Subject: Small scout rover for research customers

Hello,

We build field robots to order for university groups and survey firms, usually one machine per customer. We now need a small four-wheeled rover that goes ahead over rough ground, maps what it finds and carries the customer's own instrument. We expect to make about 40 a year.

It travels in an estate car, ready to drive, on a space 950 x 600 mm and 480 mm high. Two people lift it, so please stay under 30 kg. Outdoors it needs 200 mm clear under the middle of the body, 0.6 m/s, climbs of 20 degrees, and turns on the spot. Across a side slope of 20 degrees the body must stand upright, or the map suffers.

The instrument weighs up to 3 kg and has the VESA 75 pattern: four M4 on a 75 mm square. The rover itself needs an all-round laser scanner, two forward cameras and satellite positioning.

Reckon with an average draw of 130 W for 1.5 hours. Our chargers are for 25.6 V lithium iron phosphate packs: 29.2 V, 4 A, with an M12 A-coded plug. It works in rain and mud, up to 35 °C, but does not wade.

A latching stop button on the machine, or a hung computer, must cut the drives. It may then neither roll away nor sag, even with its weight on two wheels. Customers must be able to change a wheel drive without opening the body.

Parts and work should stay below €14,000 a machine, with any tooling paid off within the first year. We have mills, lathes, a welding bay and an electronics bench. Our suppliers cast, mould plastics and rubber, extrude, cut and fold sheet, laminate, print, wind springs and coat.

Kind regards

**Design reasoning**

## The car boot against the rough ground

I size for the limits: 30 kg plus 3 kg is 324 N. That is 81 N a wheel on four wheels, and 162 N each on two diagonal ones.

The body with its scanner, battery and antenna takes 406 mm from belly screws to turret top. With 200 mm of fixed clearance it would stand 606 mm high, and the boot allows 480. The body has to move on its wheels.

| Choice | Option | At the brief's limits | Result |
|---|---|---|---|
| Height | Fixed axles | 606 mm high | Too tall |
| | One lift for each axle | Left and right rise together | Leans on a side slope |
| | One powered arm for each wheel | Sets height and lean | Chosen |
| Turning | Steered wheels | Four more drives and pivots | Dearer and heavier |
| | Skidding | No further drives, but more wheel torque | Chosen |
| Hull | Moulded shells | Tools of, say, €60,000 add €1,500 to each of the first 40 | Too dear |
| | Folded, welded sheet | 34 main facets, and brackets to add | Too much handwork |
| | Printed nylon | No tools; bosses and ducts come with it | Chosen |

## Arms that meet at the same height

Each arm swings from level to 45° down. The front wheels are 200 mm across on 261 mm arms, the rear ones 152 mm on 295 mm arms. At 45° both put the shoulder at the same height: 100 + 261 sin 45° = 76 + 295 sin 45° = 285 mm. The lowest level posture puts it at 100 mm.

The front pair can differ by 184 mm in height over a track of 397 mm. That holds the body upright on side slopes up to about 25°.

## Shoulders: 42 N·m in a narrow chassis

A level arm has the longest lever.

| Load on a level arm | Front | Rear, less the spring's 7 N·m |
|---|---|---|
| Four wheels | 81 N x 0.261 m = 21 N·m | 24 - 7 = 17 N·m |
| Two diagonal wheels | 42 N·m | 48 - 7 = 41 N·m |

A hollow 100:1 strain wave reducer gives 24 N·m rated and 54 peak. Its own crossed roller bearing carries the arm. The frameless motor's 0.5 N·m makes 50 N·m before losses, so lifting on two wheels is a short duty. A spring-applied 0.6 N·m brake on the rotor holds 60 N·m without power.

Reducer, motor, brake and encoder reach 89.5 mm inward from the reducer's seat. Seats 100 mm either side of the middle leave 21 mm between opposite drives, where the rear cables enter. The arm's hub closes over the reducer's flange, which saves width. A dowel in the side plate stops each arm 2° beyond its range.

The longer rear arms get a helper spring. With the arm level it is pressed 70 mm: 1.27 N/mm x 70 = 89 N, on an 84 mm lever, so 7 N·m.

## Wheels that must skid

Climbing 20° asks 324 sin 20° / 4 = 28 N a wheel, or 2.8 N·m in front. Turning on the spot asks more. The friction force of each tyre then lies in line with the rover's centre, so with level arms and a friction of 0.8 a front wheel needs 0.84 x 0.8 x 81 N x 0.1 m = 5.4 N·m. A rear wheel needs 4.4 N·m.

The 90 W gear motor with 28:1 gives 5 N·m: enough behind, too little in front. The front ones get 45:1 and 8 N·m. At 400°/s they set the top speed: 0.70 m/s.

The gearbox, 42 mm across, sits inside a hollow spindle, and two 50 x 65 x 7 bearings run on the outside. Wheel load therefore bypasses the gearbox. In a sideways skid, with 0.8 x 81 = 65 N at the ground, the outer front bearing sees (81 x 49 + 65 x 100) / 23 = 455 N against a rating of 6.1 kN.

Tyres are rubber on a foam ring, so they cannot go flat. Their beads are bonded to split nylon rims. Metal sleeves in the rims take the clamping force of the screws.

## Chassis and hull

Two 10 mm side plates carry all four shoulders. A folded pan and a flat saddle close them into a box, which resists twist when the rover stands on two wheels.

The hull has 3 mm nylon walls. It is parted across at the nose, so no shell is much longer than 370 mm, and again along the flanks, for access.

A sealed hull would trap the electronics' heat at 35 °C, so this one breathes. Air enters through six capped stacks with raised inner rims and leaves by two 40 mm fans. The troughs, the main hull floor and the chassis drain, and the cable slots have raised edges.

The scanner stands on three hollow printed legs inside its turret. With the shoulders at 175 mm, as drawn, it scans 516 mm above the ground, over the radio antenna, whose tip is then at 498 mm. In a turret 60 mm lower the antenna would hide about 3° of the circle.

## Power, stop and cables

A 25.6 V, 9.6 Ah pack holds 246 Wh. Using 80 % of it gives 197 Wh / 130 W = 1.5 h.

Stop button and computer watchdog act on two relays. One feeds the motor bridges. The other feeds the brakes, on a rail that a turning motor cannot keep alive.

Each front wheel's two cables run in 7 mm hoses outside the shoulder, with a loop in the hull for the arm's swing. Each rear wheel's single 6.5 mm lead goes through the hollow shoulder, whose bore is 10 mm at its narrowest.

## What each family is made of

| Pieces | Material | Process | What it asks of the shape |
|---|---|---|---|
| Side plates, arms, wheel carriers, heat sink | 6061-T6 | Milled | Inside corners to suit a cutter |
| Pan, saddle, tray, hatch, covers | 5052-H32 | Laser cut, some folded | One thickness, bend radii |
| Spindles, rotor shafts, drive flanges, trunnions | 7075-T6 | Turned | Seats finished in one chucking |
| Motor cans, encoder tubes, hub sleeves, hub caps | 6061-T6 | Turned | As above |
| Hub rings, strut guides and seats | Acetal | Turned | Plain sections |
| Hull, cowl, drums, rims, trim | PA12 | Printed from powder, painted | 0.3 mm gaps; metal inserts for machine screws |
| Tyres; foam rings | Natural rubber; foam | Moulded | Sloped tread grooves; loose core |
| Scanner window; lamp lenses | Acrylic; PETG | Turned; printed | Smooth faces |
| Helper springs | Spring steel | Coiled | Closed ends |
| Five circuit boards | FR4 | Etched, assembled, varnished | M3 corner holes |

Reducers, motors, brakes, encoders, bearings, seals, battery, computer, scanner, cameras, antennas and fans are bought.

## Assembly and service

1. Fit sink, resistor and cowl to the pan.
2. Build both side plates with their shoulders and arms, screw them in, and add the saddle.
3. Bolt on the wheel drives, plug them in, and add drums and wheels.
4. Fit lower hull, battery and tray with its boards.
5. Fit the upper hull, plug its leads through the hatchway, and close the hatch.

To change a wheel drive, take off wheel and drum, pull the plug and undo two fork bolts. The hull stays shut.

## Check against the brief

| Target | Verdict |
|---|---|
| 950 x 600 x 480 mm in the car | Met: 828 x 505 x 454 mm with the arms up |
| Under 30 kg | Estimate 25 kg, uncertain by a few kilograms; to be weighed |
| 200 mm clear under the middle | Met on level ground: 232 mm, over a lane 155 mm wide between the drums. Upright across a 20° side slope, 232 - 198 tan 20° = 160 mm is left; if the buyer needs 200 there too, the arms must be longer |
| 0.6 m/s | Met: 0.70 m/s |
| Climb 20° | Met by calculation: 2.8 of 8 N·m in front, 2.1 of 5 behind |
| Turn on the spot | Met at friction 0.8; grippier ground to be tested |
| Upright on a 20° side slope | Met: to about 25° |
| 3 kg on VESA 75 | Met: four M4 nuts in the hatch. 15 N x 17.5 mm on a strip 75 x 1.5 mm makes 9 MPa; the sheet yields near 190 |
| All-round scanner | Met with the deck free: the scan passes 516 - 498 = 18 mm over the radio antenna's tip |
| Two cameras, positioning | Met: two look forward from the cowl, and two satellite antennas stand on the hatch |
| 1.5 h at 130 W | Met on paper, at 80 % of the pack |
| 25.6 V pack, M12 charger | Met for 29.2 V, 4 A: two contacts a pole, rated 4 A; the buyer has yet to give the plug's pin layout |
| Rain, mud, 35 °C | To be tested |
| Stop cuts the drives | Provided; to be tested |
| No sagging on two wheels | Met by calculation: 60 N·m of brake against 42 |
| No rolling away | Each wheel motor has a brake; its hold on a slope is to be tested. On two wheels at 20° a front one needs 324 sin 20° / 2 x 0.1 m = 5.5 N·m, which the motor's order must specify |
| Wheel drive changed from outside | Met |
| 40 a year, €14,000 | Not costed; printed shells and four like shoulder drives serve it. Before release, price parts and work, with the tyre and foam moulds spread over the first 40 |

Trade-offs, and what they leave open:

- The arms are rigid and only the tyres spring. Free drops are to be avoided: 207 N on one wheel brings a level shoulder to the reducer's 54 N·m. The drop height this allows has to be worked out from the tyres' stiffness.
- On two wheels the shoulders work above the reducer's rated torque, though below its peak. How long and how often they may do so must be calculated from motor heat and reducer life.
- The drums hang 31 mm above the ground in front and 22 mm behind. We must ask the buyer whether the lane between them is wide enough for the ground.
- The instrument deck slopes 3.3°, and an instrument taller than about 100 mm blocks part of the scan. With a turret 60 mm lower that limit would be 40 mm; the buyer has to tell us before release whether any instrument is taller than 100 mm.
- Reaching the battery means undoing 35 hatch screws, then lifting the upper hull and the tray.

design.py (build123d, millimetres) builds the pieces and their assembly, and ends with product, the parts list, where each made piece names the folder of its shop programs. Its other words: bodies: what moves as one, the first standing still; joins: how the copies of a body hold; joints: a tree, each at 0 in the pose drawn; stops: copies that meet at the end of a range; loops: pins that close a linkage; couples: gears, screws, belts and cables; rolls: how it runs on the floor; springs: their two ends; cables: drawn only; order: each copy with the way it comes from, and how far; show: about six seconds of the product at work; along: threaded on before the wire is fixed; carries: the load of its use; yearly: how many are made in a year; spec: the ratings, loads, sizes and flows of such a product; drives: what moves each axis; tools: tool points with their payload. Part 1 of 5:

FILE: design.py
"""Four-wheeled scout rover: a faceted hull on four powered arms, with a drive in each wheel.

x runs from nose to tail, the left side is -y, and x = 0 lies between the shoulders.
Legs count 1 front left, 2 front right, 3 rear left, 4 rear right.
"""

import math
from collections import defaultdict
from functools import cache
from types import SimpleNamespace as Sizes

from build123d import *


# ---------------------------------------------------------------- axes
SHOULDER_X, SHOULDER_Z = 48, 175
SEAT_Y = 100  # the reducer's seat: zero of all depths along a shoulder's axis, outward positive
SWING, OVERRUN = 45, 2  # each arm, from level downward; its stops lie this much further each way
STOPS = (-OVERRUN, SWING + OVERRUN)
RATIO = 100
WHEEL_Z = 29  # the carrier's outer face: zero of all depths along a wheel's axis

# ---------------------------------------------------------------- threads
PITCH = {2: 0.4, 2.5: 0.45, 3: 0.5, 4: 0.7, 5: 0.8, 6: 1.0}  # ISO 261 coarse
FINE = {8: 0.75, 12: 1, 16: 1}  # the barrels of lamps and switches
TAP_DRILL = {2.5: 2.05, 3: 2.5, 4: 3.3, 5: 4.2, 6: 5.0}
CLEAR = {2.2: 2.7, 2.5: 2.9, 2.9: 3.3, 3: 3.4, 3.5: 4.0, 4: 4.5}
WIDE = {2.9: 3.8, 3: 3.8, 4: 5.5}  # where a long row of holes meets one in a printed shell
PILOT = {2.2: 1.7, 2.9: 2.3, 3.5: 2.8}  # for thread-forming screws in PA12
INSERT_D, INSERT_L = {3: 4, 4: 5}, 6  # heat-set inserts in PA12, for the screws that are undone in service
LEAD = 0.5  # lead-in chamfer of seats and spigots
GAP = 0.3  # between printed pieces

# ---------------------------------------------------------------- chassis
PLATE_X, PLATE_LOW, PLATE_HIGH, PLATE_CORNER = 100, -47, 49, 5  # side plate, about the shoulders' height
PLATE_IN, PLATE_OUT = -24, -14
PLATE_Y = SEAT_Y + (PLATE_IN + PLATE_OUT) / 2
CHASSIS_Y = SEAT_Y + PLATE_OUT
FLOOR_Z, TOP_Z = SHOULDER_Z + PLATE_LOW, SHOULDER_Z + PLATE_HIGH
LUG_X, LUG_V, LUG_R, LUG_BOSS_D, LUG_OUT, LUG_BORE = 120, 47, 13, 22, -4, 14  # carries the strut's trunnion
LUG_ROOT, LUG_BLEND = 24, 7
LUG_HOLE = 12.5  # behind the bush; the trunnion's circlip bears on its rim
STOP_PIN_D, STOP_PIN_L, STOP_PIN_R, STOP_PIN_TURN, STOP_PIN_PLAY = 6, 20, 45.5, -135, 0.1  # from a level arm's direction
PAN_T, PAN_R, PAN_NOTCH_Y, PAN_NOTCH_Z = 3, 3, 75, 193
PAN_PLAY = 0.3  # at each end of a side plate, for the pan's bends and its coat
PLATE_END = PLATE_X - PAN_PLAY
PAN_DRAIN_X, PAN_DRAIN_D = 84, 6
FLOOR_SCREWS_X, WALL_SCREWS_Z = (-80, 0, 80), (145, 183)
HULL_SCREWS_X, SADDLE_SCREW_X, EDGE_THREAD = (-72, -4, 28), 88, 11
WAYS_X, WAY_W, WAY_Y = (-92, 48), 14, 54  # slots that lead the shoulders' cables up to the tray
SINK_Z, SINK_H, SINK_BASE, SINK_DEPTH, FINS, FIN_T, FIN_PITCH, SINK_SCREW_Y = 142, 22, 6, 27, 10, 2.5, 9.5, 28.5
RESISTOR = (8, 68, 18)
COWL_SIDE = [(-103, 154), (-136, 154), (-150, 182), (-150, 204), (-140, 213), (-103, 213)]
COWL_PLAN = [(-103, -75), (-118, -75), (-150, -58), (-150, 58), (-118, 75), (-103, 75)]
COWL_T, COWL_BLEND, COWL_SCREWS = 2.5, 3, [(y, z) for y in (-68, 68) for z in (161, 206)]
LASHING_AT, LASHING_D, LASHING_BORE, LASHING_T = (-128, 66, 146), 24, 14, 6  # a loop under each corner of the cowl
CAMERA_X, CAMERA_Y, CAMERA_Z, CAMERA, CAMERA_WALL = -168, 36, 192, (17, 31, 19), 3.5
CAMERA_LEAD_Y, CAMERA_SCREW_Y, RISER_X, RISER_Y = 8, -7, -124, 44  # where the orange leads leave the cowl

# ---------------------------------------------------------------- shoulder drive
REDUCER_OD, REDUCER_FLANGE, REDUCER_PCD, REDUCER_N, REDUCER_BODY, REDUCER_DEPTH = 84, 7, 74, 12, 64, 28.5
OUTPUT_Z, OUTPUT_D, OUTPUT_PCD, OUTPUT_N, OUTPUT_TURN, OUTPUT_THREAD = 20, 54, 40, 12, 15, 4.5
INPUT_Z, INPUT_D, INPUT_PCD, INPUT_SHAFT_D, INPUT_BORE = -35.5, 32, 25.5, 24, 19
STATOR_D, STATOR_BORE, STATOR_L, STATOR_Z, WINDING, STATOR_RIM, AIR_GAP, ROTOR_BORE = 60, 43, 10, -40, 4.5, 1.8, 0.6, 33
CAN_D, CAN_FLANGE_D, CAN_FLANGE, CAN_WALL_Z, CAN_END, CAN_SCREWS, CAN_TURN = 67, 82, 4, -57.5, -65, 4, 45
CAN_LEAD_Z, CAN_LEAD_D, FLANGE_THREAD = -54, 6.5, 8
SHAFT_COLLAR_D, SHAFT_BODY_Z, SHAFT_NECK_D, SHAFT_END_D, SHAFT_END, SHAFT_BORE, SHAFT_SCREWS = 37, -51.5, 19.4, 16, -82, 13, 3
SHAFT_FLAT, FLAT_END = 7.5, -66  # drives the brake's hub, which stops against its end
ROTOR_BEARING = (17, 26, 5)  # 6803; its outer ring floats on a wave washer, for the reducer's own bearings locate the rotor
WAVE_BORE, WAVE_D, WAVE_T, WAVE_H, WAVES = 21.4, 25.6, 0.3, 1.4, 3  # as fitted
ROTOR_BEARING_Z = CAN_WALL_Z - ROTOR_BEARING[2]
BRAKE_D, BRAKE_L, BRAKE_PCD, BRAKE_SCREWS, BRAKE_TURN = 56, 12, 50, 3, 60
READER_Z, READER_T, RING_D, RING_T, RING_SCREW = -84.5, 2, 28, 4.5, (2, 6)
TUBE_D, TUBE_BORE, TUBE_END = 12, 10, -89.5
TUBE_BODY_D, TUBE_BODY_BORE, TUBE_STEP_Z, TUBE_FLARE = 16.5, 14, -30, 1.5  # wider inside the reducer, where a rear wheel's lead bends
TUBE_SEAT, TUBE_FLANGE_D, TUBE_FLANGE, TUBE_PCD, TUBE_SCREWS, TUBE_TURN = 17, 30, 1.5, 24, 3, 60
TUBE_BUSH = (TUBE_D, 14, 10)  # in the rotor shaft, inside its bearing
PRESS, SNUG = 0.025, 0.01  # interference of pressed seats and of k5 seats
GLUE, SLIP, RUN, CLOSE = 0.05, 0.04, 0.03, 0.02  # play of glued, sliding and running fits, and of pilots and floating bearing rings

# ---------------------------------------------------------------- arms: x along the arm, y up, z outward
HUB_R, ARM_IN, ARM_OUT, ARM_EDGE, MILL_R = 46, -10, 37, 2, 6.5
SKIRT_D, SKIRT_Z, PILOT_DEPTH, RELIEF_D, RELIEF_Z, WEB_Z, CUP_D = 85.5, 11, 0.8, 27, 21.5, 26, 47
GUIDE_BORE, STOP_WAY_Z = REDUCER_BODY + 0.6, -3.5  # the reducer's nose leads the arm onto its pilot; the stop pin's way
HUB_RING_D, HUB_RING_T, HUB_CAP_D, HUB_CAP_T, HUB_CAP_PCD, HUB_CAP_SCREWS, HUB_CAP_TURN, HUB_CAP_THREAD = 65, 5, 60, 3, 53, 3, 60, 5
HUB_DIMPLE_D, HUB_DIMPLE = 5, 1.5
TONGUE_IN, TONGUE_W, TONGUE_R = -5, 34, 8
TONGUE_Z = TONGUE_IN + TONGUE_W / 2
PANEL_DEPTH, PANEL_R, STEP_R = 1.5, 3.4, 3
POCKET_Z, COVER_T, COVER_LAP, COVER_THREAD = 33, 1.5, 2.5, 6  # the pocket in the arm's inner side
BORE_D, BORE_Z, BORE_V, BOLT_HOLE, BOLT_SEAT, BOLT_SEAT_D = 9, 1.5, 5.5, 6.2, 6, 11  # cable bores through the tongue
GRIP_L, GRIP_SUNK, FORK_PLAY = 13, 10, 0.06  # a rubber sleeve grips each lead in its bore
TUNNEL_D, TUNNEL_Z, TUNNEL_SLOPE = 8, 32, 15  # from the hollow shoulder into the rear arm's pocket
COVER_DRAINS, COVER_DRAIN_D = [(57, -24.5), (103, -15)], 5  # let out the rain that enters a front arm by its hoses
HOSE_D, WHEEL_LEAD_D = 7, 6.5  # a rear wheel's lead has 3 x 0.75 and 9 x 0.14 mm2
FRONT = Sizes(
    way=-1, lean=52, length=261, tyre_r=100, face=118, drum_r=69, drum_in=-40, cap_r=37, land=5, crest=-17, bevel=3,
    motor="Front gear motor", drive=dict(rated=8, peak=13, speed=400), grip="Hose sleeve", tongue_panels=[],
    outline=[(9, 45.1), (115, 23), (115, 13), (194, 13), (194, -13), (115, -13), (115, -23), (9, -45.1)],
    blends={STEP_R: [1, 6], MILL_R: [2, 3, 4, 5]}, step=115, gap=26, prong=14, prong_end=127, bolts=(171, 146),
    bores=(-BORE_V, BORE_V), pocket=[(50, 29), (108, 17), (108, -17), (50, -29)], cover_screws=[(46.5, 27.5), (46.5, -27.5), (107, -20)],
    slot=(44, 104, 12, -2, 23), slot_top=38, panels=[[(53, 18), (101, 9), (96, -9), (62, -17)],
                                                     [(36, -15), (55, -19), (54, -26), (35, -22)]])
REAR = Sizes(
    way=1, lean=0, length=295, tyre_r=76, face=78, drum_r=54, drum_in=-37, cap_r=28, land=1.5, crest=-9, bevel=1.5,
    motor="Gear motor", drive=dict(rated=5, peak=8, speed=640), grip="Cable sleeve",
    outline=[(24, 39.2), (60, 16), (90, 23), (114, 23), (128, 12), (236, 12), (236, -12), (148, -12), (140, -21), (106, -33), (88, -46),
             (0, -46)], blends={MILL_R: [1, 2, 3, 4, 5, 6, 7, 8, 9, 10]},
    step=148, gap=24, prong=10, prong_end=182, bolts=(222, 197), bores=(-BORE_V,), tongue_panels=[[(155, 7), (195, 7), (195, -7), (155, -7)]],
    pocket=[(50, 9), (66, 8), (74, -0.5), (136, -0.5), (136, -14), (128, -15), (102, -27), (85, -39), (50, -39)],
    cover_screws=[(49.5, -41), (99, -33), (104, 4)], slot=(72, 134, 2.5, -0.5, 27.5), slot_top=23, panels=[[(62, -3), (98, 6), (74, -30)]])
for leg in (FRONT, REAR):
    leg.droop = math.degrees(math.asin((SHOULDER_Z - leg.tyre_r) / leg.length))  # below level, as it stands
    leg.scale = leg.tyre_r / FRONT.tyre_r  # the rear wheel is the front one, smaller
    leg.tip = max(u for u, _ in leg.outline)  # the fork's root stops on the tongue's end
LEGS = [(FRONT, -1), (FRONT, 1), (REAR, -1), (REAR, 1)]

# ---------------------------------------------------------------- rear strut
EYE_U, EYE_V, STRUT_Z = 109, 12, 13.5
EYE_D, EYE_W, ROD_D, ROD_L, ROD_BORE = 14, 7, 6, 140, 6.2  # eye bolt DIN 444
ROD_THREAD, ROD_NUT_Z = 24, 128  # the nut keeps spring and trunnion on the rod, and is 1 mm free at the arm's lower stop
EYE_BUSH = (6.03, 8, 6)
PIN_D, PIN_L, PIN_THREAD, PIN_SEAT_D = 6, 35, 9.5, 11  # shoulder screw ISO 7379
TRUNNION_SHANK, TRUNNION_D, TRUNNION_HEAD_D, TRUNNION_HEAD = 12, 16, 20, (27, 31)
GUIDE_D, SPRING_D, SPRING_WIRE, SPRING_COILS, SPRING_FREE, SEAT_T, SEAT_PILOT = 9, 26, 2, 9, 103, 1.5, 3
BUSH_L, BUSH_FLANGE_D = 12, 20

# ---------------------------------------------------------------- wheel drive
CARRIER_R, CARRIER_T, CARRIER_BORE, CARRIER_BLOCK = 51, 7, 66, 13
SPINDLE_FLANGE_D, SPINDLE_FLANGE, SPINDLE_PCD, SPINDLE_SCREWS, SPINDLE_TURN = 86, 7, 76, 6, 30
SPINDLE_BORE, SPINDLE_WALL, SPINDLE_END = 43, 49, 53
WHEEL_BEARING, BEARINGS_Z, SEAL, SEAL_Z = (50, 65, 7), (17, 40), (55, 68, 8), 8
SEAL_LEAD, BEARING_FLOAT = 0.8, 0.1  # the seal's track ends in the bearing's shoulder, 53.4 across
CLIP_GROOVE_D, CLIP_GROOVE_W = 47, 2.15  # DIN 471 50 x 2
CLIP_WALL, CLIP_GAP = 4.5, 6  # the ring in that groove has no lugs, and so clears the bearing's turning outer ring
BEARING_SPACER = (50.2, 54)
LIMITER_D, WASHER_D, WASHER_T = 8, 12, 1  # sleeves in the rim's webs take the screws' load off the nylon; washers ISO 7093
GEARBOX_D, GEARBOX_L, GEARBOX_PILOT, GEARBOX_PCD, GEARBOX_SCREWS, GEARBOX_THREAD = 42, 50, 28, 35, 4, 8
MOTOR_D, MOTOR_L, MOTOR_BACK_D, MOTOR_BACK_L, AXLE_D, AXLE_END = 60, 20, 50, 11, 12, 67.5
MOTOR_SOCKET_X, MOTOR_SOCKET_W, WHEEL_PLUG, PLUG_NOSE = -30.5, 21, (13, 19, 10), (5, 17, 8)  # on the motor's back, toward the arm
PLUG_RIB = (2, 0.5)  # its width, and how far it is squeezed on each side
PLUG_WAY_Z, PLUG_WAY_W, PLUG_WAY_FLOOR = -20.5, 23, -32.5  # through the fork's root and the drum's neck
KEY_W, KEY_L, KEY_SHAFT, KEY_HUB = 4, 14, 2.5, 1.8  # DIN 6885 A
SLEEVE_D, SLEEVE_FLANGE_D, SLEEVE_FLANGE_Z, SLEEVE_END, SLEEVE_STEP_D = 73, 84, 43, 58, 61
HUB_PCD, HUB_SCREWS, HUB_THREAD, DRIVE_FACE, DRIVE_BOSS_D, DRIVE_END = 75, 6, 10, 63, 24, 68
DRIVE_HUB_D, DRIVE_START = 22, 52

# ---------------------------------------------------------------- drum and wheel, at the front's size
DRUM_T, DRUM_POST_R, DRUM_POSTS, DRUM_CAP_T, DRUM_CAP_SCREWS, VENTS, VENT, VENT_Z = 3, 46.5, (0, 108, 252), 2.5, 6, 12, (19, 4.5), -11
DRUM_CAP_SEAT = 0.5  # of the screws' heads
BEAD_R, BEAD_HALF, TYRE_HALF, TYRE_T, TREAD, BLOCKS, GROOVE_Z, GROOVE_W = 73, 44.5, 48.5, 5.5, 2.5, 24, 26, 3
TYRE_WIDEST_R, TYRE_EDGE_R, TYRE_EDGE_Z, TREAD_DRAFT = 87, 96.5, 40, 32
RIM_T, WEB_T, RIM_LIP, RIM_LIP_T, BELL_R, BELL_Z = 2.5, 3, 77, 2, 58, 3
DISC_R, DISC_T, SPOKES, SPOKE_R, SPOKE_W, SPOKE_T, STAR_R, CENTRE_R, POST_R = 77, 2, 3, 64, 11, 3, 21, 15, 11
DISC_SKIRT, DISC_RIB = 1, (46, 2, 5)  # the skirt covers the rim's lip
BEAD_STRETCH = 0.025  # a tyre's bore is this much smaller than its rim; its beads are bonded to the bare seats and lips
CLIP_R, CLIP = 69.5, (7, 17)  # the rim's three lugs, between the spokes

# ---------------------------------------------------------------- hull: corners of the left side
WALL = 3
DECK_FRONT, DECK_REAR = (-154, -70, 420), (120, -74, 404)
BROW, LIP, SHOULDER = (-279, -84, 373), (-279, -84, 341), (-146, -106, 402)
CREASE_FRONT, CREASE_REAR = (-146, -139, 361), (160, -139, 351)
CHINE_FRONT, CHINE_REAR = (-146, -139, 311), (100, -139, 256)
THROAT, BILGE_FRONT, BILGE_REAR, KEEL = (-195, -46, 275), (-128, -108, 254), (60, -129, 227), (-108, -88, 227)
HEEL, HAUNCH = (128, -130, 244), (120, -125, 365)
TAIL_TOP, TAIL_LOW = (205, -90, 358), (205, -90, 316)
HULL_MIDDLE = (-40, 0, 330)
FLANK_Y, BELLY_Z = CHINE_FRONT[1], KEEL[2]
SEAM_X, SEAM_FLANGE, SEAM_T = -162, 18, 3  # nose and bow are printed apart from the rest
SEAM_SCREWS_UP, SEAM_SCREWS_LOW = [(30, 404), (120, 334)], [(28, 272), (108, 299)]  # y, z
TABS, TAB_W, TAB_T = [(-139, (318, 351)), (89, (266, 338))], 12, 10.5  # x, and the heights of the flank screws
TAB_DROP, TAB_ROOT = 24, [(26, 0), (26, 14), (6, 40)]  # a tab widens toward the hull's middle
HOOD_SCREWS, POST_D = [(-268, 62), (-213, 60)], 9
HOOD_SCOOP = (-262, 8, [(0, -47), (43, -41), (43, 41), (0, 47)])  # where it runs out, its slope, its outline
FLANK_SCOOP = (6, 8, [(20, 0), (42, 31), (178, 29), (210, 0)])
CHEEK_SCOOP = (9, 8, [(62, 0), (74, 28), (127, 29), (123, 0)])
FLANK_NOTCH, HAUNCH_NOTCH, NOTCH_DEPTH = [(210, 27), (240, 36), (239, 41), (208, 33)], [(42, -53), (62, -30), (67, -34), (47, -57)], 1.5
HOOD_LINE, BROW_LINE, PANEL_LINE = [(5, -78.5), (129, -65.5)], [(82, -2), (126, -36)], (0.8, 0.6)  # fine seams; their width and depth
TROUGH, TROUGH_Y, TROUGH_W = [(4, 0), (48, -13), (190, -13), (228, 0), (228, 8), (4, 8)], -20.5, 31
SCUPPERS_X, SCUPPER_D, SCUPPER_L = (57, 186), 4, 26  # drain a trough's low corners into the scoop under it
STACKS_X, STACK_D, STACK_BORE, STACK_CAP_T, STACK_PORTS = (77, 121, 165), 26, 14, 3, 6
STACK_SPIGOT, STACK_FLOOR, STACK_PORT, UPSTAND_D, UPSTAND_H = 19, 2, (7, 3), 17, 10  # the upstand is above the trough's rim
SKID_PANEL, SKID_PANEL_T = [(-231, 308), (-81, 272), (-66, 251), (-128, 260), (-205, 292)], 2
TAIL_FIN, TAIL_FIN_Y = [(134, 390), (142, 402), (165, 399), (174, 370)], (66, 77)
EYE = Sizes(top=[(-279, -24, 369), (-279, -84, 370), (-191, -121, 346.5)], low=[(-279, -24, 358), (-279, -84, 347), (-191, -121, 344)],
            inner=-24, end=-191)
LENS = Sizes(top=[(-279, -27, 366), (-279, -84, 363), (-254, -94, 355)], low=[(-279, -27, 361), (-279, -84, 350), (-254, -94, 350)],
             inner=-27, end=-254)
EYE_DEPTH, EYE_PROUD, LENS_PROUD, EYE_LAMP, EYE_LAMP_D = 1.5, 0.5, 6, (-49, 360.5), 6
MARKERS, SONAR, MARKER_D = [(-127, 341), (63, 331)], (-105, 312), 8
POD = [(95, 262), (97, 318), (106, 342), (138, 358), (171, 351), (167, 302), (126, 256)]
POD_MOUTH = [(115, 265), (130, 346), (166, 346), (162, 304), (124, 262)]
POD_Y, POD_FLOOR, POD_RIM_Y, GRILLE_T, POD_FLARE = -147, -141, -152, 2, (60, 286, 309)
POD_GROOVES, POD_GROOVE = [[(102, 320), (109, 338), (136, 352)], [(99, 278), (99, 265), (111, 262)]], (3, 2)
FAN_AT, FAN_Y, FAN, FAN_T, FAN_HOLES, FAN_DUCT = (146, 323), -126, 40, 10, 32, (37, 30)
CHIN_PLATE, CHIN_T = [(5, -54), (105, -34), (105, 34), (5, 54)], 1.5
LIGHT_Y, LIGHT_H, LIGHT_D, HOLDERS_X, HOLDER_D, HOLDER_L, HOLDER_SCREW = 19, 17, 14, (9, 104), 18, 16, 4.5
LIGHT_RINGS, LIGHT_RING_PITCH, LIGHT_RING = 6, 9, (1.5, 0.8)
HOOP_R, HOOP_D, HOOP_BORE, HOOP_TURN, HOOP_GRIP = 18, 7, 3.5, 150, 6  # the orange sleeve of a light tube's lead
HOOP_WELL_D, HOOP_WELL = 13, 1.2
HATCH_L, HATCH_Y, HATCH_T, HATCH_EDGE, HATCH_RIM, HATCH_SCREWS, HATCH_END_SCREWS = 272, 69, 1.5, 4.5, 14, 15, 5
HATCH_RIM_T, HATCH_PILOT, HATCHWAY_R = 11, 9, 8
GASKET, GASKET_INSET, GASKET_GROOVE = (4, 3), 10, 2  # foam, squeezed by a third inside the screws
PAYLOAD_X, PAYLOAD_PITCH, CLINCH_SHANK, CLINCH_D, CLINCH_L, CLINCH_THREAD = 40, 75, 5.4, 8, 8, 7  # four flush M4, VESA 75
TURRET_X, TURRET_Z, TURRET_TOP, TURRET_BASE_D, TURRET_D, TURRET_BORE, BAND_D = -47, 421, 529, 68, 52, 46, 55
LOW_BAND, WINDOW_L, TURRET_CAP_T, TURRET_PCD, TURRET_SPIGOT, TURRET_COLLAR_D = 4, 11, 8, 36, 12, 13
TURRET_LINES, TURRET_NOTCHES, TURRET_NOTCH = (12, 20), 8, (4, 5, 2)
TURRET_GASKET_D = 48  # a ring of the hatch's foam strip, under the turret's foot and outside its screws
WINDOW_T, WINDOW_FLANGE, WINDOW_SPIGOT_D, WINDOW_SPIGOT = 2, 1.5, 45.6, 7  # the lidar looks through the black band
CAP_RING, CAP_GROOVE = (45, 2), (49, 2.7)  # the O-ring on the window's spigot is squeezed 15%
LIDAR_D, LIDAR_BASE, LIDAR_HEAD, LIDAR_PCD = 40, 14, 16, 30
LIDAR_Z, LIDAR_LEG_D, LIDAR_PLATE_T = 72, 11, 6  # its seat above the turret's foot; the scan clears the whip antenna's tip
KNOB_X, KNOB_Y, KNOB_D, KNOB_H, KNOB_CAP_D, KNOB_CAP_H = -109, 29, 26, 8, 21, 7
KNOB_FLUTES, KNOB_FLUTE_D, KNOB_WELL_D, KNOB_WELL = 8, 4, 13, 1
ANTENNA_AT, ANTENNA_L, ANTENNA_D, ANTENNA_FOOT, ANTENNA_TIP = (-181, 47), 93, 9, (24, 13, 20), 26
ANTENNA_GROOVE = (12, 2, 0.5)  # its height on the tip, its width and depth
TAIL_Z, STOP_Y, SWITCH_Y, SOCKET_Y = 337, 0, -36, -68
HOSES = [(-119, 96), (-103, 103)]  # where a front wheel's two hoses enter the hull: x, y
ROD_SLOT_X, ROD_SLOT = 105, (46, 14)
COAMING_T, COAMING_H, TUB_DRAIN_Y, TUB_DRAIN_D = 2, 5, 104, 5  # water on the tub's floor leaves beside the chassis

# ---------------------------------------------------------------- battery, tray and boards
BATTERY, BATTERY_X, BATTERY_Z, PACK_VOLTS = (115, 165, 89), -22, 234, 25.6
BATTERY_PLAY, PAD, PAD_Y, PAD_SQUEEZE = 1, (100, 15, 3), 70, 1  # two foam strips under the tray hold the battery down
TRAY_X, TRAY_Y, TRAY_T, TRAY_R, TRAY_LEGS_X, TRAY_FOOT_Y, TRAY_FOOT_Z = (-185, 141), 88, 2, 2, (-70, 26), 105, 245
TRAY_SCREWS, TRAY_HOLE = [(x, y) for x in (-58, 14) for y in (-98, 98)], 5
TRAY_Z = BATTERY_Z + BATTERY[2] + PAD[2] - PAD_SQUEEZE
TRAY_LIPS_X, TRAY_LIP, LINER_T, LINER_FLANGE = (-175, 120), 20, 1.2, 3
TIE_X, TIE, TIE_HEAD, TIE_HOLE = -108, (2.5, 1), (3.6, 5, 4.7), 4  # a tie holds the two hoses of a side to the tray's lip
TIE_Z = TRAY_Z + TRAY_T - TRAY_LIP + HOSE_D / 2
STANDOFF_D, STANDOFF_L, BOARD_T, BOARD_EDGE, BOARD_HOLE, BOARD_CORNER = 4.2, 8, 1.6, 4, 3.2, 2
BOARD_Z = TRAY_Z + STANDOFF_L
DRIVER, DRIVERS_X, DRIVERS_Y = (74, 80), (-145, 101), 42
DRIVER_PLUGS = dict(shoulder=(30, -12), brake=(31, 4), encoder=(32, 21), wheel=(-30, -12), supply=(0, -34), bus=(-32, 21))
POWER, POWER_AT = (110, 80), (-22, -42)
POWER_PLUGS = dict(battery=(47, -14), leg1=(-38, 33), leg2=(-22, 33), leg3=(-6, 33), leg4=(10, 33), resistor=(26, 33), stop=(50, 22),
                   switch=(50, 10), computer=(-50, 20), lamps=(-50, 2), fans=(-50, -14), bus1=(-38, -35), bus2=(-24, -35), bus3=(-10, -35),
                   bus4=(4, -35), charge=(38, -34))
PLUG_H = 8  # a lead enters its plug this far over the board
COMPUTER, COMPUTER_AT = (96, 68, 22), (-22, 42)


# ---------------------------------------------------------------- tools of the trade
UP, DOWN = (Align.CENTER, Align.CENTER, Align.MIN), (Align.CENTER, Align.CENTER, Align.MAX)
SIDES = (-1, 1)
OVER = Rot(180, 0, 0)


def face_at(origin, normal, along=None):
    """A place on a face, looking out of it."""
    return Plane(origin, x_dir=along, z_dir=normal).location


def circle_of(pcd, count, turn=0, z=0):
    """Evenly spaced places on a pitch circle."""
    return [Rot(0, 0, turn + 360 * k / count) * Pos(pcd / 2, 0, z) for k in range(count)]


def corners_of(size):
    """The screw holes of a board."""
    return [(i * (size[0] / 2 - BOARD_EDGE), j * (size[1] / 2 - BOARD_EDGE)) for i in SIDES for j in SIDES]


def drilled(places, d, depth):
    """Plain holes, down from each place."""
    with Locations(*places):
        Cylinder(d / 2, depth, align=DOWN, mode=Mode.SUBTRACT)


def tapped(places, d, depth):
    """Blind threads; the tap drill goes three pitches further."""
    drilled(places, d, depth)
    drilled(places, TAP_DRILL[d], depth + 3 * PITCH[d])


def insert_seats(places, d):
    """For heat-set inserts, with room under them for the melt and the screw's tip."""
    drilled(places, INSERT_D[d], INSERT_L + 2)


def sunk_head(d):
    """The mouth of a seat for an ISO 10642 head."""
    return round(2.24 * d + 0.1, 1)


def countersunk(places, d):
    head = sunk_head(d)
    with Locations(*places):
        Cone(d / 2, head / 2, (head - d) / 2, align=DOWN, mode=Mode.SUBTRACT)


def turned(*corners, mode=Mode.ADD):
    """Revolves a half section about z. A corner is (diameter, z), or (diameter, z, chamfer)."""
    with BuildSketch(Plane.XZ) as half:
        Polygon(*[(c[0] / 2, c[1]) for c in corners], align=None)
        for d, z, size in (c for c in corners if len(c) > 2):
            chamfer(half.vertices().sort_by_distance((d / 2, z, 0))[0], size)
    revolve(half.sketch, Axis.Z, mode=mode)


def prism(plane, corners, amount, radius=0, grow=0, mode=Mode.ADD):
    """Extrudes an outline along its plane's normal, with round corners or grown all round if asked."""
    with BuildSketch(plane) as outline:
        Polygon(*corners, align=None)
        if radius:
            fillet(outline.vertices(), radius)
        if grow:
            offset(amount=grow, kind=Kind.ARC if radius else Kind.INTERSECTION)
    extrude(outline.sketch, amount, dir=plane.z_dir, mode=mode)


def scribed(plane, points, width, depth, mode=Mode.ADD):
    """What a narrow groove takes out of a face, along a line of points."""
    with BuildSketch(plane.offset(-depth)) as line:
        for a, b in zip(points, points[1:]):
            SlotCenterPoint((Vector(a) + Vector(b)) / 2, b, width)
    extrude(line.sketch, depth + 1, dir=plane.z_dir, mode=mode)


def ring_groove(d, z, width, depth):
    """A shallow groove round the outside of something turned."""
    turned((d - 2 * depth, z - width / 2), (d + 1, z - width / 2), (d + 1, z + width / 2), (d - 2 * depth, z + width / 2), mode=Mode.SUBTRACT)


def ring(bore, outer, length, z=0):
    """A plain ring or sleeve, standing on z."""
    with BuildPart() as part:
        turned((bore, z), (outer, z), (outer, z + length), (bore, z + length))
    return part.part


def mirrored(piece):
    """The other hand of a piece."""
    with BuildPart() as part:
        add(piece)
        mirror(about=Plane.XZ, mode=Mode.REPLACE)
    return part.part


# ---------------------------------------------------------------- places
def shoulder_frame(leg, side):
    """On the reducer's seat, z outward, x toward where the motor's leads leave."""
    lean = math.radians(leg.lean)
    return face_at((leg.way * SHOULDER_X, side * SEAT_Y, SHOULDER_Z), (0, side, 0), (-math.sin(lean), 0, math.cos(lean)))


def seat_frame(leg, side):
    """On the reducer's seat, z outward, x level."""
    return face_at((leg.way * SHOULDER_X, side * SEAT_Y, SHOULDER_Z), (0, side, 0), (1, 0, 0))


def arm_frame(leg, side):
    """On the reducer's seat, z outward, x along the arm."""
    droop = math.radians(leg.droop)
    return face_at((leg.way * SHOULDER_X, side * SEAT_Y, SHOULDER_Z), (0, side, 0), (leg.way * math.cos(droop), 0, -math.sin(droop)))


def hand(leg, side):
    """1 where the arm frame's y points up, -1 on the mirrored arms."""
    return -leg.way * side


def carrier_frame(leg, side):
    """On the wheel's axis at the carrier's outer face; the arm lies toward -x."""
    return arm_frame(leg, side) * Pos(leg.length, 0, WHEEL_Z)


def wheel_frame(leg, side):
    """As the carrier's, with x along the spoke that points to the tail."""
    return face_at(carrier_frame(leg, side).position, (0, side, 0), (1, 0, 0))


def strut_ends(side, droop=REAR.droop):
    """The trunnion's and the eye's centres, with the rear arm at that angle."""
    y, c, s = side * (SEAT_Y + STRUT_Z), math.cos(math.radians(droop)), math.sin(math.radians(droop))
    return Vector(LUG_X, y, SHOULDER_Z + LUG_V), Vector(SHOULDER_X + EYE_U * c + EYE_V * s, y, SHOULDER_Z - EYE_U * s + EYE_V * c)


def strut_length(droop=REAR.droop):
    top, eye = strut_ends(1, droop)
    return (top - eye).length


def strut_lean(droop=REAR.droop):
    """From upright, about y."""
    top, eye = strut_ends(1, droop)
    return math.degrees(math.atan2(top.X - eye.X, top.Z - eye.Z))


def strut_frame(side):
    """At the eye, z up the rod, x outward."""
    top, eye = strut_ends(side)
    return face_at(eye, top - eye, (0, side, 0))


SPRING_Z = EYE_D / 2 + SEAT_T
SPRING_L = strut_length() - SPRING_Z - TRUNNION_D / 2 - SEAT_T


# ================================================================ chassis
def plate_edge_threads():
    """The M4 threads in a side plate's four edges, in the left plate's coordinates."""
    z = (PLATE_IN + PLATE_OUT) / 2
    return ([face_at((x, PLATE_LOW, z), (0, -1, 0)) for x in FLOOR_SCREWS_X]
            + [face_at((x, PLATE_HIGH, z), (0, 1, 0)) for x in (*HULL_SCREWS_X, SADDLE_SCREW_X)]
            + [face_at((way * PLATE_END, h - SHOULDER_Z, z), (way, 0, 0)) for way in SIDES for h in WALL_SCREWS_Z])


def flange_threads():
    return [Pos(way * SHOULDER_X, 0) * p for way in SIDES for p in circle_of(REDUCER_PCD, REDUCER_N)]


def can_threads():
    return [Pos(leg.way * SHOULDER_X, 0, PLATE_IN) * Rot(0, 0, leg.lean) * OVER * p for leg in (FRONT, REAR)
            for p in circle_of(REDUCER_PCD, CAN_SCREWS, CAN_TURN)]


def stop_pins(up=1, legs=(FRONT, REAR)):
    """On a side plate's outer face, between the shoulders and under them."""
    turn = math.radians(STOP_PIN_TURN)
    return [Pos(leg.way * (SHOULDER_X + STOP_PIN_R * math.cos(turn)), up * STOP_PIN_R * math.sin(turn), PLATE_OUT) for leg in legs]


@cache
def make_left_side_plate():
    seats = [Pos(way * SHOULDER_X, 0) for way in SIDES]
    with BuildPart() as plate:
        with BuildSketch(Plane.XY.offset(PLATE_IN)) as outline:
            Polygon((-PLATE_END, PLATE_HIGH), (-PLATE_END, PLATE_LOW + PLATE_CORNER), (PLATE_CORNER - PLATE_END, PLATE_LOW),
                    (PLATE_END - PLATE_CORNER, PLATE_LOW), (PLATE_END, PLATE_LOW + PLATE_CORNER), (PLATE_END, LUG_ROOT),
                    (LUG_X + LUG_R, LUG_V - LUG_R), (LUG_X + LUG_R, LUG_V + LUG_R),
                    (LUG_X - LUG_R, LUG_V + LUG_R), (PLATE_END, PLATE_HIGH), align=None)
            fillet([v for v in outline.vertices() if v.X > LUG_X], LUG_R - 1)
            fillet([v for v in outline.vertices() if abs(v.X - PLATE_END) < 0.01 and v.Y > 0], LUG_BLEND)
        extrude(amount=PLATE_OUT - PLATE_IN)
        with Locations(*seats):
            Cylinder(REDUCER_OD / 2, -PLATE_OUT, align=DOWN)
        with Locations((LUG_X, LUG_V, LUG_OUT)):
            Cylinder(LUG_BOSS_D / 2, LUG_OUT - PLATE_OUT, align=DOWN)
        drilled(seats, REDUCER_BODY, -PLATE_IN)  # H7, centres the strain wave unit
        drilled([Pos(LUG_X, LUG_V, LUG_OUT)], LUG_HOLE, LUG_OUT - PLATE_IN)
        drilled([Pos(LUG_X, LUG_V, LUG_OUT)], LUG_BORE, BUSH_L)  # H7, for a flanged bush
        mouths = [e for e in plate.edges().filter_by(GeomType.CIRCLE)
                  if round(2 * e.radius) in (REDUCER_BODY, LUG_BORE) and e.is_closed and e.arc_center.Z > PLATE_OUT]
        chamfer(mouths, LEAD)
        drilled(stop_pins(), STOP_PIN_D - CLOSE, PLATE_OUT - PLATE_IN)  # reamed under size
        tapped(flange_threads(), 3, FLANGE_THREAD)
        tapped(can_threads(), 3, FLANGE_THREAD)
        tapped(plate_edge_threads(), 4, EDGE_THREAD)
    return plate.part


def make_right_side_plate():
    return mirrored(make_left_side_plate())


def floor_screws():
    return [face_at((x, side * PLATE_Y, FLOOR_Z - PAN_T), (0, 0, -1)) for side in SIDES for x in FLOOR_SCREWS_X]


def wall_screws():
    return [face_at((way * (PLATE_X + PAN_T), side * PLATE_Y, z), (way, 0, 0)) for side in SIDES for way in SIDES for z in WALL_SCREWS_Z]


def cowl_screws():
    return [face_at((-PLATE_X, y, z), (1, 0, 0)) for y, z in COWL_SCREWS]


def sink_screws(x=-PLATE_X):
    return [face_at((x, side * SINK_SCREW_Y, SINK_Z), (1, 0, 0)) for side in SIDES]


RESISTOR_LEAD, RESISTOR_LEAD_D, GROMMET = face_at((-PLATE_X, 0, 176), (1, 0, 0)), 20, (15, 25, 2)


def pan_drains():
    return [Pos(way * PAN_DRAIN_X, 0, FLOOR_Z) for way in SIDES]


def make_chassis_pan():
    with BuildPart() as pan:
        for grow, mode in ((PAN_T, Mode.ADD), (0, Mode.SUBTRACT)):
            with BuildSketch(Plane.XZ) as section:
                with Locations((0, TOP_Z)):
                    Rectangle(2 * (PLATE_X + grow), TOP_Z - FLOOR_Z + grow, align=(Align.CENTER, Align.MAX))
                fillet(section.vertices().group_by(Axis.Y)[0], PAN_R + grow)
            extrude(amount=CHASSIS_Y, both=True, mode=mode)
        with Locations(*[(PLATE_X, side * (PAN_NOTCH_Y + 10), PAN_NOTCH_Z) for side in SIDES]):  # room for the lugs
            Box(4 * PAN_T, 20, 50, align=UP, mode=Mode.SUBTRACT)
        drilled(floor_screws() + wall_screws(), CLEAR[4], PAN_T)
        drilled(cowl_screws() + sink_screws(), CLEAR[3], PAN_T)
        drilled([RESISTOR_LEAD], RESISTOR_LEAD_D, PAN_T)
        drilled(pan_drains(), PAN_DRAIN_D, PAN_T)
    return pan.part


def hull_screws(z):
    return [Pos(x, side * PLATE_Y, z) for side in SIDES for x in HULL_SCREWS_X]


def saddle_screws():
    return [Pos(SADDLE_SCREW_X, side * PLATE_Y, BELLY_Z) for side in SIDES]


def cable_ways(z, depth, grow=0, places=WAYS_X, mode=Mode.SUBTRACT):
    """The slots for the shoulders' cables, down from z."""
    with BuildSketch(Plane.XY.offset(z)) as slots:
        with Locations(*[(x, 0) for x in places]):
            SlotOverall(2 * (WAY_Y + grow), WAY_W + 2 * grow, rotation=90)
    extrude(slots.sketch, -depth, mode=mode)


def make_saddle():
    with BuildPart() as saddle:
        end, lugs = PLATE_X + PAN_T, PLATE_X - 2 * PAN_T  # it closes the chassis from wall to wall, and clears the lugs
        half = [(-end, CHASSIS_Y), (lugs, CHASSIS_Y), (lugs, PAN_NOTCH_Y), (end, PAN_NOTCH_Y)]
        prism(Plane.XY.offset(TOP_Z), half + [(x, -y) for x, y in half[::-1]], BELLY_Z - TOP_Z, radius=2)
        drilled(hull_screws(BELLY_Z) + saddle_screws(), CLEAR[4], PAN_T)
        cable_ways(BELLY_Z, PAN_T, grow=1)  # wider than the tub's, so the cables lie against nylon
    return saddle.part


SINK_PLACE = face_at((-PLATE_X - PAN_T, 0, SINK_Z), (-1, 0, 0), (0, 1, 0))
SINK_W = (FINS - 1) * FIN_PITCH + FIN_T


def make_heat_sink():
    with BuildPart() as sink:
        Box(SINK_W, SINK_H, SINK_BASE, align=UP)
        with GridLocations(FIN_PITCH, 0, FINS, 1):
            Box(FIN_T, SINK_H, SINK_DEPTH, align=UP)
        drilled([Pos(side * SINK_SCREW_Y, 0, SINK_BASE) for side in SIDES], 3, SINK_BASE)  # M3
    return sink.part


def cowl_block(grow):
    with BuildPart() as block:
        prism(Plane.XZ.offset(-100), COWL_SIDE, 200, grow=grow)
        prism(Plane.XY.offset(FLOOR_Z), COWL_PLAN, 100, grow=grow, mode=Mode.INTERSECT)
    return block.part


def camera_frame(side):
    """On the back of a camera, z forward, x outward."""
    return face_at((CAMERA_X + 2 + CAMERA[0], side * CAMERA_Y, CAMERA_Z), (-1, 0, 0), (0, side, 0))


def make_cowl():
    back, top = COWL_SIDE[-1]
    depth, wide, high = CAMERA
    with BuildPart() as cowl:
        add(cowl_block(0))
        fillet([edge for edge in cowl.edges() if edge.center().X < back - 1], COWL_BLEND)
        for side in SIDES:
            x, y, z = LASHING_AT
            with BuildSketch(Plane.XZ.offset(side * y)):
                with Locations((x, z)):
                    Circle(LASHING_D / 2)
                    Circle(LASHING_BORE / 2, mode=Mode.SUBTRACT)
            extrude(amount=LASHING_T / 2, both=True)
        add(cowl_block(-COWL_T), mode=Mode.SUBTRACT)
        with Locations((back, 0, (top + COWL_SIDE[0][1]) / 2)):  # open toward the pan
            Box(4 * COWL_T, 2 * (COWL_PLAN[-1][1] - COWL_T), top - COWL_SIDE[0][1] - 2 * COWL_T, mode=Mode.SUBTRACT)
        bosses = [p * Pos(0, 0, -PAN_T) for p in cowl_screws()]
        with Locations(*bosses):
            Box(11, 11, 12, align=DOWN)
        drilled(bosses, PILOT[2.9], 9)
        for side in SIDES:  # the two oblong camera pods
            with BuildSketch(Plane(camera_frame(side)).offset(-WALL)):
                RectangleRounded(wide + 2 * CAMERA_WALL, high + 2 * CAMERA_WALL, 3)
            extrude(amount=depth + 2 + WALL)
            fillet([edge for edge in cowl.edges(Select.LAST) if edge.center().X < CAMERA_X + 0.1], COWL_BLEND - 1)
            with Locations(camera_frame(side)):
                Box(wide + 2 * GAP, high + 2 * GAP, 2 * depth, align=UP, mode=Mode.SUBTRACT)
            drilled([camera_frame(side) * Pos(CAMERA_LEAD_Y, 0)], 9, WALL)
            drilled([camera_frame(side) * Pos(CAMERA_SCREW_Y, 0)], CLEAR[3], WALL)
        with BuildSketch(Plane.XY.offset(top)):
            with Locations(*[(RISER_X - 3, y) for y in (-RISER_Y, 0, RISER_Y)]):
                SlotOverall(18, 9)
        extrude(amount=-COWL_T, mode=Mode.SUBTRACT)
    return cowl.part


# ================================================================ shoulder
def can_section():
    seat, floor = ROTOR_BEARING[1] + CLOSE, ROTOR_BEARING_Z - WAVE_H
    stack_end, back = STATOR_Z - STATOR_L, PLATE_IN - CAN_FLANGE
    return [(REDUCER_BODY, PLATE_IN, LEAD), (CAN_FLANGE_D, PLATE_IN, LEAD), (CAN_FLANGE_D, back, LEAD), (CAN_D, back), (CAN_D, CAN_END, 1),
            (WAVE_BORE, CAN_END), (WAVE_BORE, floor), (seat, floor), (seat, CAN_WALL_Z, LEAD), (STATOR_D - 3, CAN_WALL_Z),
            (STATOR_D - 3, stack_end), (STATOR_D + GLUE, stack_end), (STATOR_D + GLUE, -REDUCER_DEPTH - 1, LEAD),
            (REDUCER_BODY, -REDUCER_DEPTH - 1)]


def can_screws():
    return [Pos(0, 0, PLATE_IN - CAN_FLANGE) * OVER * p for p in circle_of(REDUCER_PCD, CAN_SCREWS, CAN_TURN)]


def brake_screws(z):
    return [Pos(0, 0, z) * OVER * p for p in circle_of(BRAKE_PCD, BRAKE_SCREWS, BRAKE_TURN)]


CAN_LEAD = face_at((CAN_D / 2, 0, CAN_LEAD_Z), (1, 0, 0))


def make_motor_can():
    with BuildPart() as can:
        turned(*can_section())
        drilled(can_screws(), CLEAR[3], CAN_FLANGE)
        drilled(brake_screws(CAN_END), 2.5, CAN_WALL_Z - CAN_END)  # M2.5
        drilled([CAN_LEAD], CAN_LEAD_D, 7)
    return can.part


def rotor_shaft_section():
    journal, bush, bush_top = ROTOR_BEARING[0] + SNUG, TUBE_BUSH[1] - SNUG, ROTOR_BEARING_Z + TUBE_BUSH[2]
    top, rotor, seat, relief = INPUT_Z + 3, STATOR_Z + 2, ROTOR_BORE - GLUE, TUBE_BUSH[1] + 0.2
    return [(INPUT_D + CLOSE, top, LEAD), (SHAFT_COLLAR_D, top, LEAD), (SHAFT_COLLAR_D, rotor), (seat, rotor), (seat, SHAFT_BODY_Z, 0.3),
            (SHAFT_NECK_D, SHAFT_BODY_Z), (SHAFT_NECK_D, CAN_WALL_Z), (journal, CAN_WALL_Z), (journal, ROTOR_BEARING_Z),
            (SHAFT_END_D - SLIP, ROTOR_BEARING_Z - 1), (SHAFT_END_D - SLIP, SHAFT_END, 0.3), (SHAFT_BORE, SHAFT_END),
            (SHAFT_BORE, ROTOR_BEARING_Z), (bush, ROTOR_BEARING_Z), (bush, bush_top), (relief, bush_top + LEAD), (relief, INPUT_Z, LEAD),
            (INPUT_D + CLOSE, INPUT_Z)]


def rotor_screws():
    return [Pos(0, 0, SHAFT_BODY_Z) * OVER * p for p in circle_of(INPUT_PCD, SHAFT_SCREWS)]


def make_rotor_shaft():
    with BuildPart() as shaft:
        turned(*rotor_shaft_section())
        drilled(rotor_screws(), CLEAR[3], INPUT_Z - SHAFT_BODY_Z)
        with Locations((SHAFT_FLAT - SLIP, 0, FLAT_END)):
            Box(2, SHAFT_END_D, FLAT_END - SHAFT_END, align=(Align.MIN, Align.CENTER, Align.MAX), mode=Mode.SUBTRACT)
    return shaft.part


TUBE_TOP = WEB_Z + TUBE_FLANGE


def tube_section():
    journal, pilot = TUBE_D - RUN, TUBE_SEAT - CLOSE
    cone = 0.3 * (TUBE_BODY_BORE - TUBE_BORE)  # a drill's point
    return [(TUBE_BORE, TUBE_END, 0.4), (journal, TUBE_END, 0.3), (journal, INPUT_Z + 1), (TUBE_BODY_D, TUBE_STEP_Z - 2),
            (TUBE_BODY_D, RELIEF_Z - 1), (pilot, RELIEF_Z), (pilot, WEB_Z), (TUBE_FLANGE_D, WEB_Z), (TUBE_FLANGE_D, TUBE_TOP, 0.3),
            (TUBE_BODY_BORE, TUBE_TOP, TUBE_FLARE), (TUBE_BODY_BORE, TUBE_STEP_Z), (TUBE_BORE, TUBE_STEP_Z - cone)]


def tube_screws(z=TUBE_TOP):
    return circle_of(TUBE_PCD, TUBE_SCREWS, TUBE_TURN, z)


def make_encoder_tube():
    """Screwed to the arm on a pilot, and borne in the rotor shaft: it carries the output's magnet ring and shields the cable."""
    with BuildPart() as tube:
        turned(*tube_section())
        drilled(tube_screws(), CLEAR[2.5], TUBE_FLANGE)
    return tube.part


def hub_cap_screws(z):
    return circle_of(HUB_CAP_PCD, HUB_CAP_SCREWS, HUB_CAP_TURN, z)


def hub_ring_section():
    top = ARM_OUT + HUB_RING_T
    return [(CUP_D, ARM_OUT), (HUB_RING_D, ARM_OUT), (HUB_RING_D, top, 1), (CUP_D, top, LEAD)]


def make_hub_ring():
    with BuildPart() as part:
        turned(*hub_ring_section())
        drilled(hub_cap_screws(ARM_OUT + HUB_RING_T), CLEAR[2.5], HUB_RING_T)
    return part.part


HUB_CAP_Z = ARM_OUT + HUB_RING_T + HUB_CAP_T


def hub_cap_section():
    seat = HUB_CAP_Z - HUB_CAP_T
    return [(0, seat - 2), (CUP_D - 0.2, seat - 2, LEAD), (CUP_D - 0.2, seat), (HUB_CAP_D, seat), (HUB_CAP_D, HUB_CAP_Z, 0.3),
            (0, HUB_CAP_Z)]


def make_hub_cap():
    with BuildPart() as cap:
        turned(*hub_cap_section())
        drilled(hub_cap_screws(HUB_CAP_Z), CLEAR[2.5], HUB_CAP_T)
        countersunk(hub_cap_screws(HUB_CAP_Z), 2.5)
        with Locations((0, 0, HUB_CAP_Z)):
            Cone(0, HUB_DIMPLE_D / 2, HUB_DIMPLE, align=DOWN, mode=Mode.SUBTRACT)
    return cap.part


# ================================================================ arms
def output_screws(z=WEB_Z):
    return circle_of(OUTPUT_PCD, OUTPUT_N, OUTPUT_TURN, z)


def cover_screws(leg, z=ARM_IN, up=1):
    return [face_at((u, up * v, z), (0, 0, -1)) for u, v in leg.cover_screws]


def fork_bolts(leg, v):
    """One bolt from above and one from below, v off the tongue's middle."""
    return [face_at((u, way * v, TONGUE_Z), (0, way, 0)) for u, way in zip(leg.bolts, (1, -1))]


def cable_bores(leg):
    return [face_at((leg.tip, v, BORE_Z), (1, 0, 0)) for v in leg.bores]


TUNNEL = face_at((CUP_D / 2, 0, TUNNEL_Z), (-math.cos(math.radians(TUNNEL_SLOPE)), 0,
                                            math.sin(math.radians(TUNNEL_SLOPE)))) * Pos(0, 0, 1.5)
TUNNEL_L = 32


def pocket_outline(leg):
    with BuildSketch() as outline:
        Polygon(*leg.pocket, align=None)
        fillet(outline.vertices(), MILL_R)
    return outline.sketch


def tongue_end(leg):
    """Rounds the tongue's corners as seen from above, and leaves a flat between them."""
    with BuildSketch(Plane.XZ) as waste:
        with Locations((leg.tip, TONGUE_Z)):
            Rectangle(2 * TONGUE_R, TONGUE_W + 2)
            RectangleRounded(4 * TONGUE_R, TONGUE_W, TONGUE_R, align=(Align.MAX, Align.CENTER), mode=Mode.SUBTRACT)
    extrude(waste.sketch, leg.gap, both=True, mode=Mode.SUBTRACT)


def stop_way():
    """The notch in the skirt that the stop pin runs in; it lets the arm go on only at an angle between its stops."""
    with BuildSketch() as way:
        with BuildLine():
            path = CenterArc((0, 0), STOP_PIN_R, STOP_PIN_TURN + STOPS[0], STOPS[1] - STOPS[0])
        SlotArc(path, STOP_PIN_D + 2 * STOP_PIN_PLAY)
    return way.sketch

@cache
def arm(way):
    leg = FRONT if way < 0 else REAR
    start, end, floor, low, high = leg.slot
    with BuildPart() as part:
        with BuildSketch(Plane.XY.offset(ARM_IN)) as outline:
            Polygon(*leg.outline, align=None)
            for radius, corners in leg.blends.items():
                fillet([outline.vertices().sort_by_distance((*leg.outline[k], 0))[0] for k in corners], radius)
            Circle(HUB_R)
        extrude(amount=ARM_OUT - ARM_IN)
        for z, align in ((TONGUE_IN + TONGUE_W, Align.MIN), (TONGUE_IN, Align.MAX)):  # the tongue is narrower than the arm
            with Locations((leg.step, 0, z)):
                Box(100, 60, 20, align=(Align.MIN, Align.CENTER, align), mode=Mode.SUBTRACT)
        chamfer(part.faces().sort_by(Axis.Z)[-1].edges(), ARM_EDGE)
        tongue_end(leg)
        turned((0, ARM_IN), (SKIRT_D + 2 * LEAD, ARM_IN), (SKIRT_D, ARM_IN + LEAD), (SKIRT_D, SKIRT_Z), (GUIDE_BORE, SKIRT_Z),
               (GUIDE_BORE, OUTPUT_Z - PILOT_DEPTH), (OUTPUT_D, OUTPUT_Z - PILOT_DEPTH), (OUTPUT_D, OUTPUT_Z), (RELIEF_D, OUTPUT_Z),
               (RELIEF_D, RELIEF_Z), (TUBE_SEAT, RELIEF_Z), (TUBE_SEAT, WEB_Z, LEAD), (CUP_D, WEB_Z), (CUP_D, ARM_OUT), (0, ARM_OUT),
               mode=Mode.SUBTRACT)  # closes over the reducer and centres on its output
        extrude(Plane.XY.offset(ARM_IN) * stop_way(), STOP_WAY_Z - ARM_IN, dir=(0, 0, 1), mode=Mode.SUBTRACT)
        drilled(tube_screws(WEB_Z), 2.5, WEB_Z - RELIEF_Z)  # M2.5
        drilled(output_screws(), CLEAR[3], WEB_Z - OUTPUT_Z)
        tapped(hub_cap_screws(ARM_OUT), 2.5, HUB_CAP_THREAD)
        extrude(Plane.XY.offset(ARM_IN) * pocket_outline(leg), POCKET_Z - ARM_IN, dir=(0, 0, 1), mode=Mode.SUBTRACT)
        tapped(cover_screws(leg), 3, COVER_THREAD)
        prism(Plane.XZ.offset(-floor), [(start, low), (end, low), (end, high), (start, high)], -40, radius=MILL_R, mode=Mode.SUBTRACT)
        for z, panels in ((ARM_OUT, leg.panels), (TONGUE_IN + TONGUE_W, leg.tongue_panels)):
            for panel in panels:
                prism(Plane.XY.offset(z), panel, -PANEL_DEPTH, radius=PANEL_R, mode=Mode.SUBTRACT)
        drilled(fork_bolts(leg, leg.gap / 2), BOLT_HOLE, leg.gap)
        drilled(cable_bores(leg), BORE_D, bore_depth(leg))
        if leg is REAR:
            drilled([TUNNEL], TUNNEL_D, TUNNEL_L)
            drilled([Pos(EYE_U, EYE_V, ARM_OUT)], PIN_SEAT_D, ARM_OUT - low - PIN_L)
            drilled([Pos(EYE_U, EYE_V, ARM_OUT)], PIN_D, ARM_OUT - high)
            drilled([Pos(EYE_U, EYE_V, low)], 5, low - ARM_IN)  # M5
    return part.part


def bore_depth(leg):
    return leg.tip - max(u for u, _ in leg.pocket) + MILL_R


def make_front_right_arm():
    return arm(-1)


def make_front_left_arm():
    return mirrored(arm(-1))


def make_rear_left_arm():
    return arm(1)


def make_rear_right_arm():
    return mirrored(arm(1))


def arm_cover(leg):
    with BuildPart() as cover:
        with BuildSketch():
            add(pocket_outline(leg))
            offset(amount=COVER_LAP)
            with Locations(*leg.cover_screws):
                Circle(4.2)
                Circle(CLEAR[3] / 2, mode=Mode.SUBTRACT)
            if leg is FRONT:
                with Locations(*COVER_DRAINS):
                    Circle(COVER_DRAIN_D / 2, mode=Mode.SUBTRACT)
        extrude(amount=COVER_T, dir=(0, 0, 1))
    return cover.part


def make_front_arm_cover():
    return arm_cover(FRONT)


def make_rear_arm_cover():
    return arm_cover(REAR)


# ================================================================ rear strut
TRUNNION_SEAT = LUG_OUT + 1.1  # bears on the bush's flange
TRUNNION_GROOVE = (11.5, PLATE_IN - 1.2, 1.1)  # DIN 471 12 x 1: diameter, low edge, width
GUIDE_HOLE = face_at((TRUNNION_D / 2, 0, STRUT_Z), (1, 0, 0))


def trunnion_section():
    shank, (neck, top) = TRUNNION_SHANK - 0.04, TRUNNION_HEAD
    root, low, wide = TRUNNION_GROOVE
    return [(0, low - 2), (shank, low - 2, LEAD), (shank, low), (root, low), (root, low + wide), (shank, low + wide),
            (shank, TRUNNION_SEAT), (TRUNNION_D, TRUNNION_SEAT), (TRUNNION_D, neck), (TRUNNION_HEAD_D, neck), (TRUNNION_HEAD_D, top, 1),
            (0, top)]


def make_trunnion():
    with BuildPart() as trunnion:
        turned(*trunnion_section())
        drilled([GUIDE_HOLE], GUIDE_D, TRUNNION_D)
    return trunnion.part


SEAT_PILOT_D = SPRING_D - 2 * SPRING_WIRE - 0.6


def rod_guide_section():
    r = TRUNNION_D / 2
    return [(ROD_BORE, r), (GUIDE_D + 0.05, r, LEAD), (GUIDE_D + 0.05, -r), (SPRING_D - 0.4, -r), (SPRING_D - 0.4, -r - SEAT_T),
            (SEAT_PILOT_D, -r - SEAT_T), (SEAT_PILOT_D, -r - SEAT_T - SEAT_PILOT, LEAD), (ROD_BORE, -r - SEAT_T - SEAT_PILOT)]


def make_rod_guide():
    with BuildPart() as guide:
        turned(*rod_guide_section())
    return guide.part


def spring_seat_section():
    return [(ROD_BORE, 0), (SPRING_D, 0, LEAD), (SPRING_D, SEAT_T), (SEAT_PILOT_D, SEAT_T), (SEAT_PILOT_D, SEAT_T + SEAT_PILOT, LEAD),
            (ROD_BORE, SEAT_T + SEAT_PILOT)]


def make_spring_seat():
    with BuildPart() as seat:
        turned(*spring_seat_section())
    return seat.part


def make_strut_spring():
    return ring(SPRING_D - 2 * SPRING_WIRE, SPRING_D, SPRING_L)


SPACER_L = (REAR.slot[4] - REAR.slot[3] - EYE_W) / 2 - 0.1


def eye_spacer_section():
    return [(ROD_BORE, 0), (10, 0, 0.3), (10, SPACER_L, 0.3), (ROD_BORE, SPACER_L)]


def make_eye_spacer():
    with BuildPart() as spacer:
        turned(*eye_spacer_section())
    return spacer.part


# ================================================================ wheel carrier, drum and drive
def spindle_screws(z=-CARRIER_T):
    return [Pos(0, 0, z) * OVER * p for p in circle_of(SPINDLE_PCD, SPINDLE_SCREWS, SPINDLE_TURN)]


def drum_screws(z=0):
    return [Rot(0, 0, a) * Pos(DRUM_POST_R, 0, z) for a in DRUM_POSTS]


def on_carrier(leg):
    """From the arm's coordinates into the carrier's."""
    return Pos(-leg.length, 0, -WHEEL_Z)


def carrier_bolts(leg):
    return [on_carrier(leg) * p for p in fork_bolts(leg, leg.gap / 2 + leg.prong)]
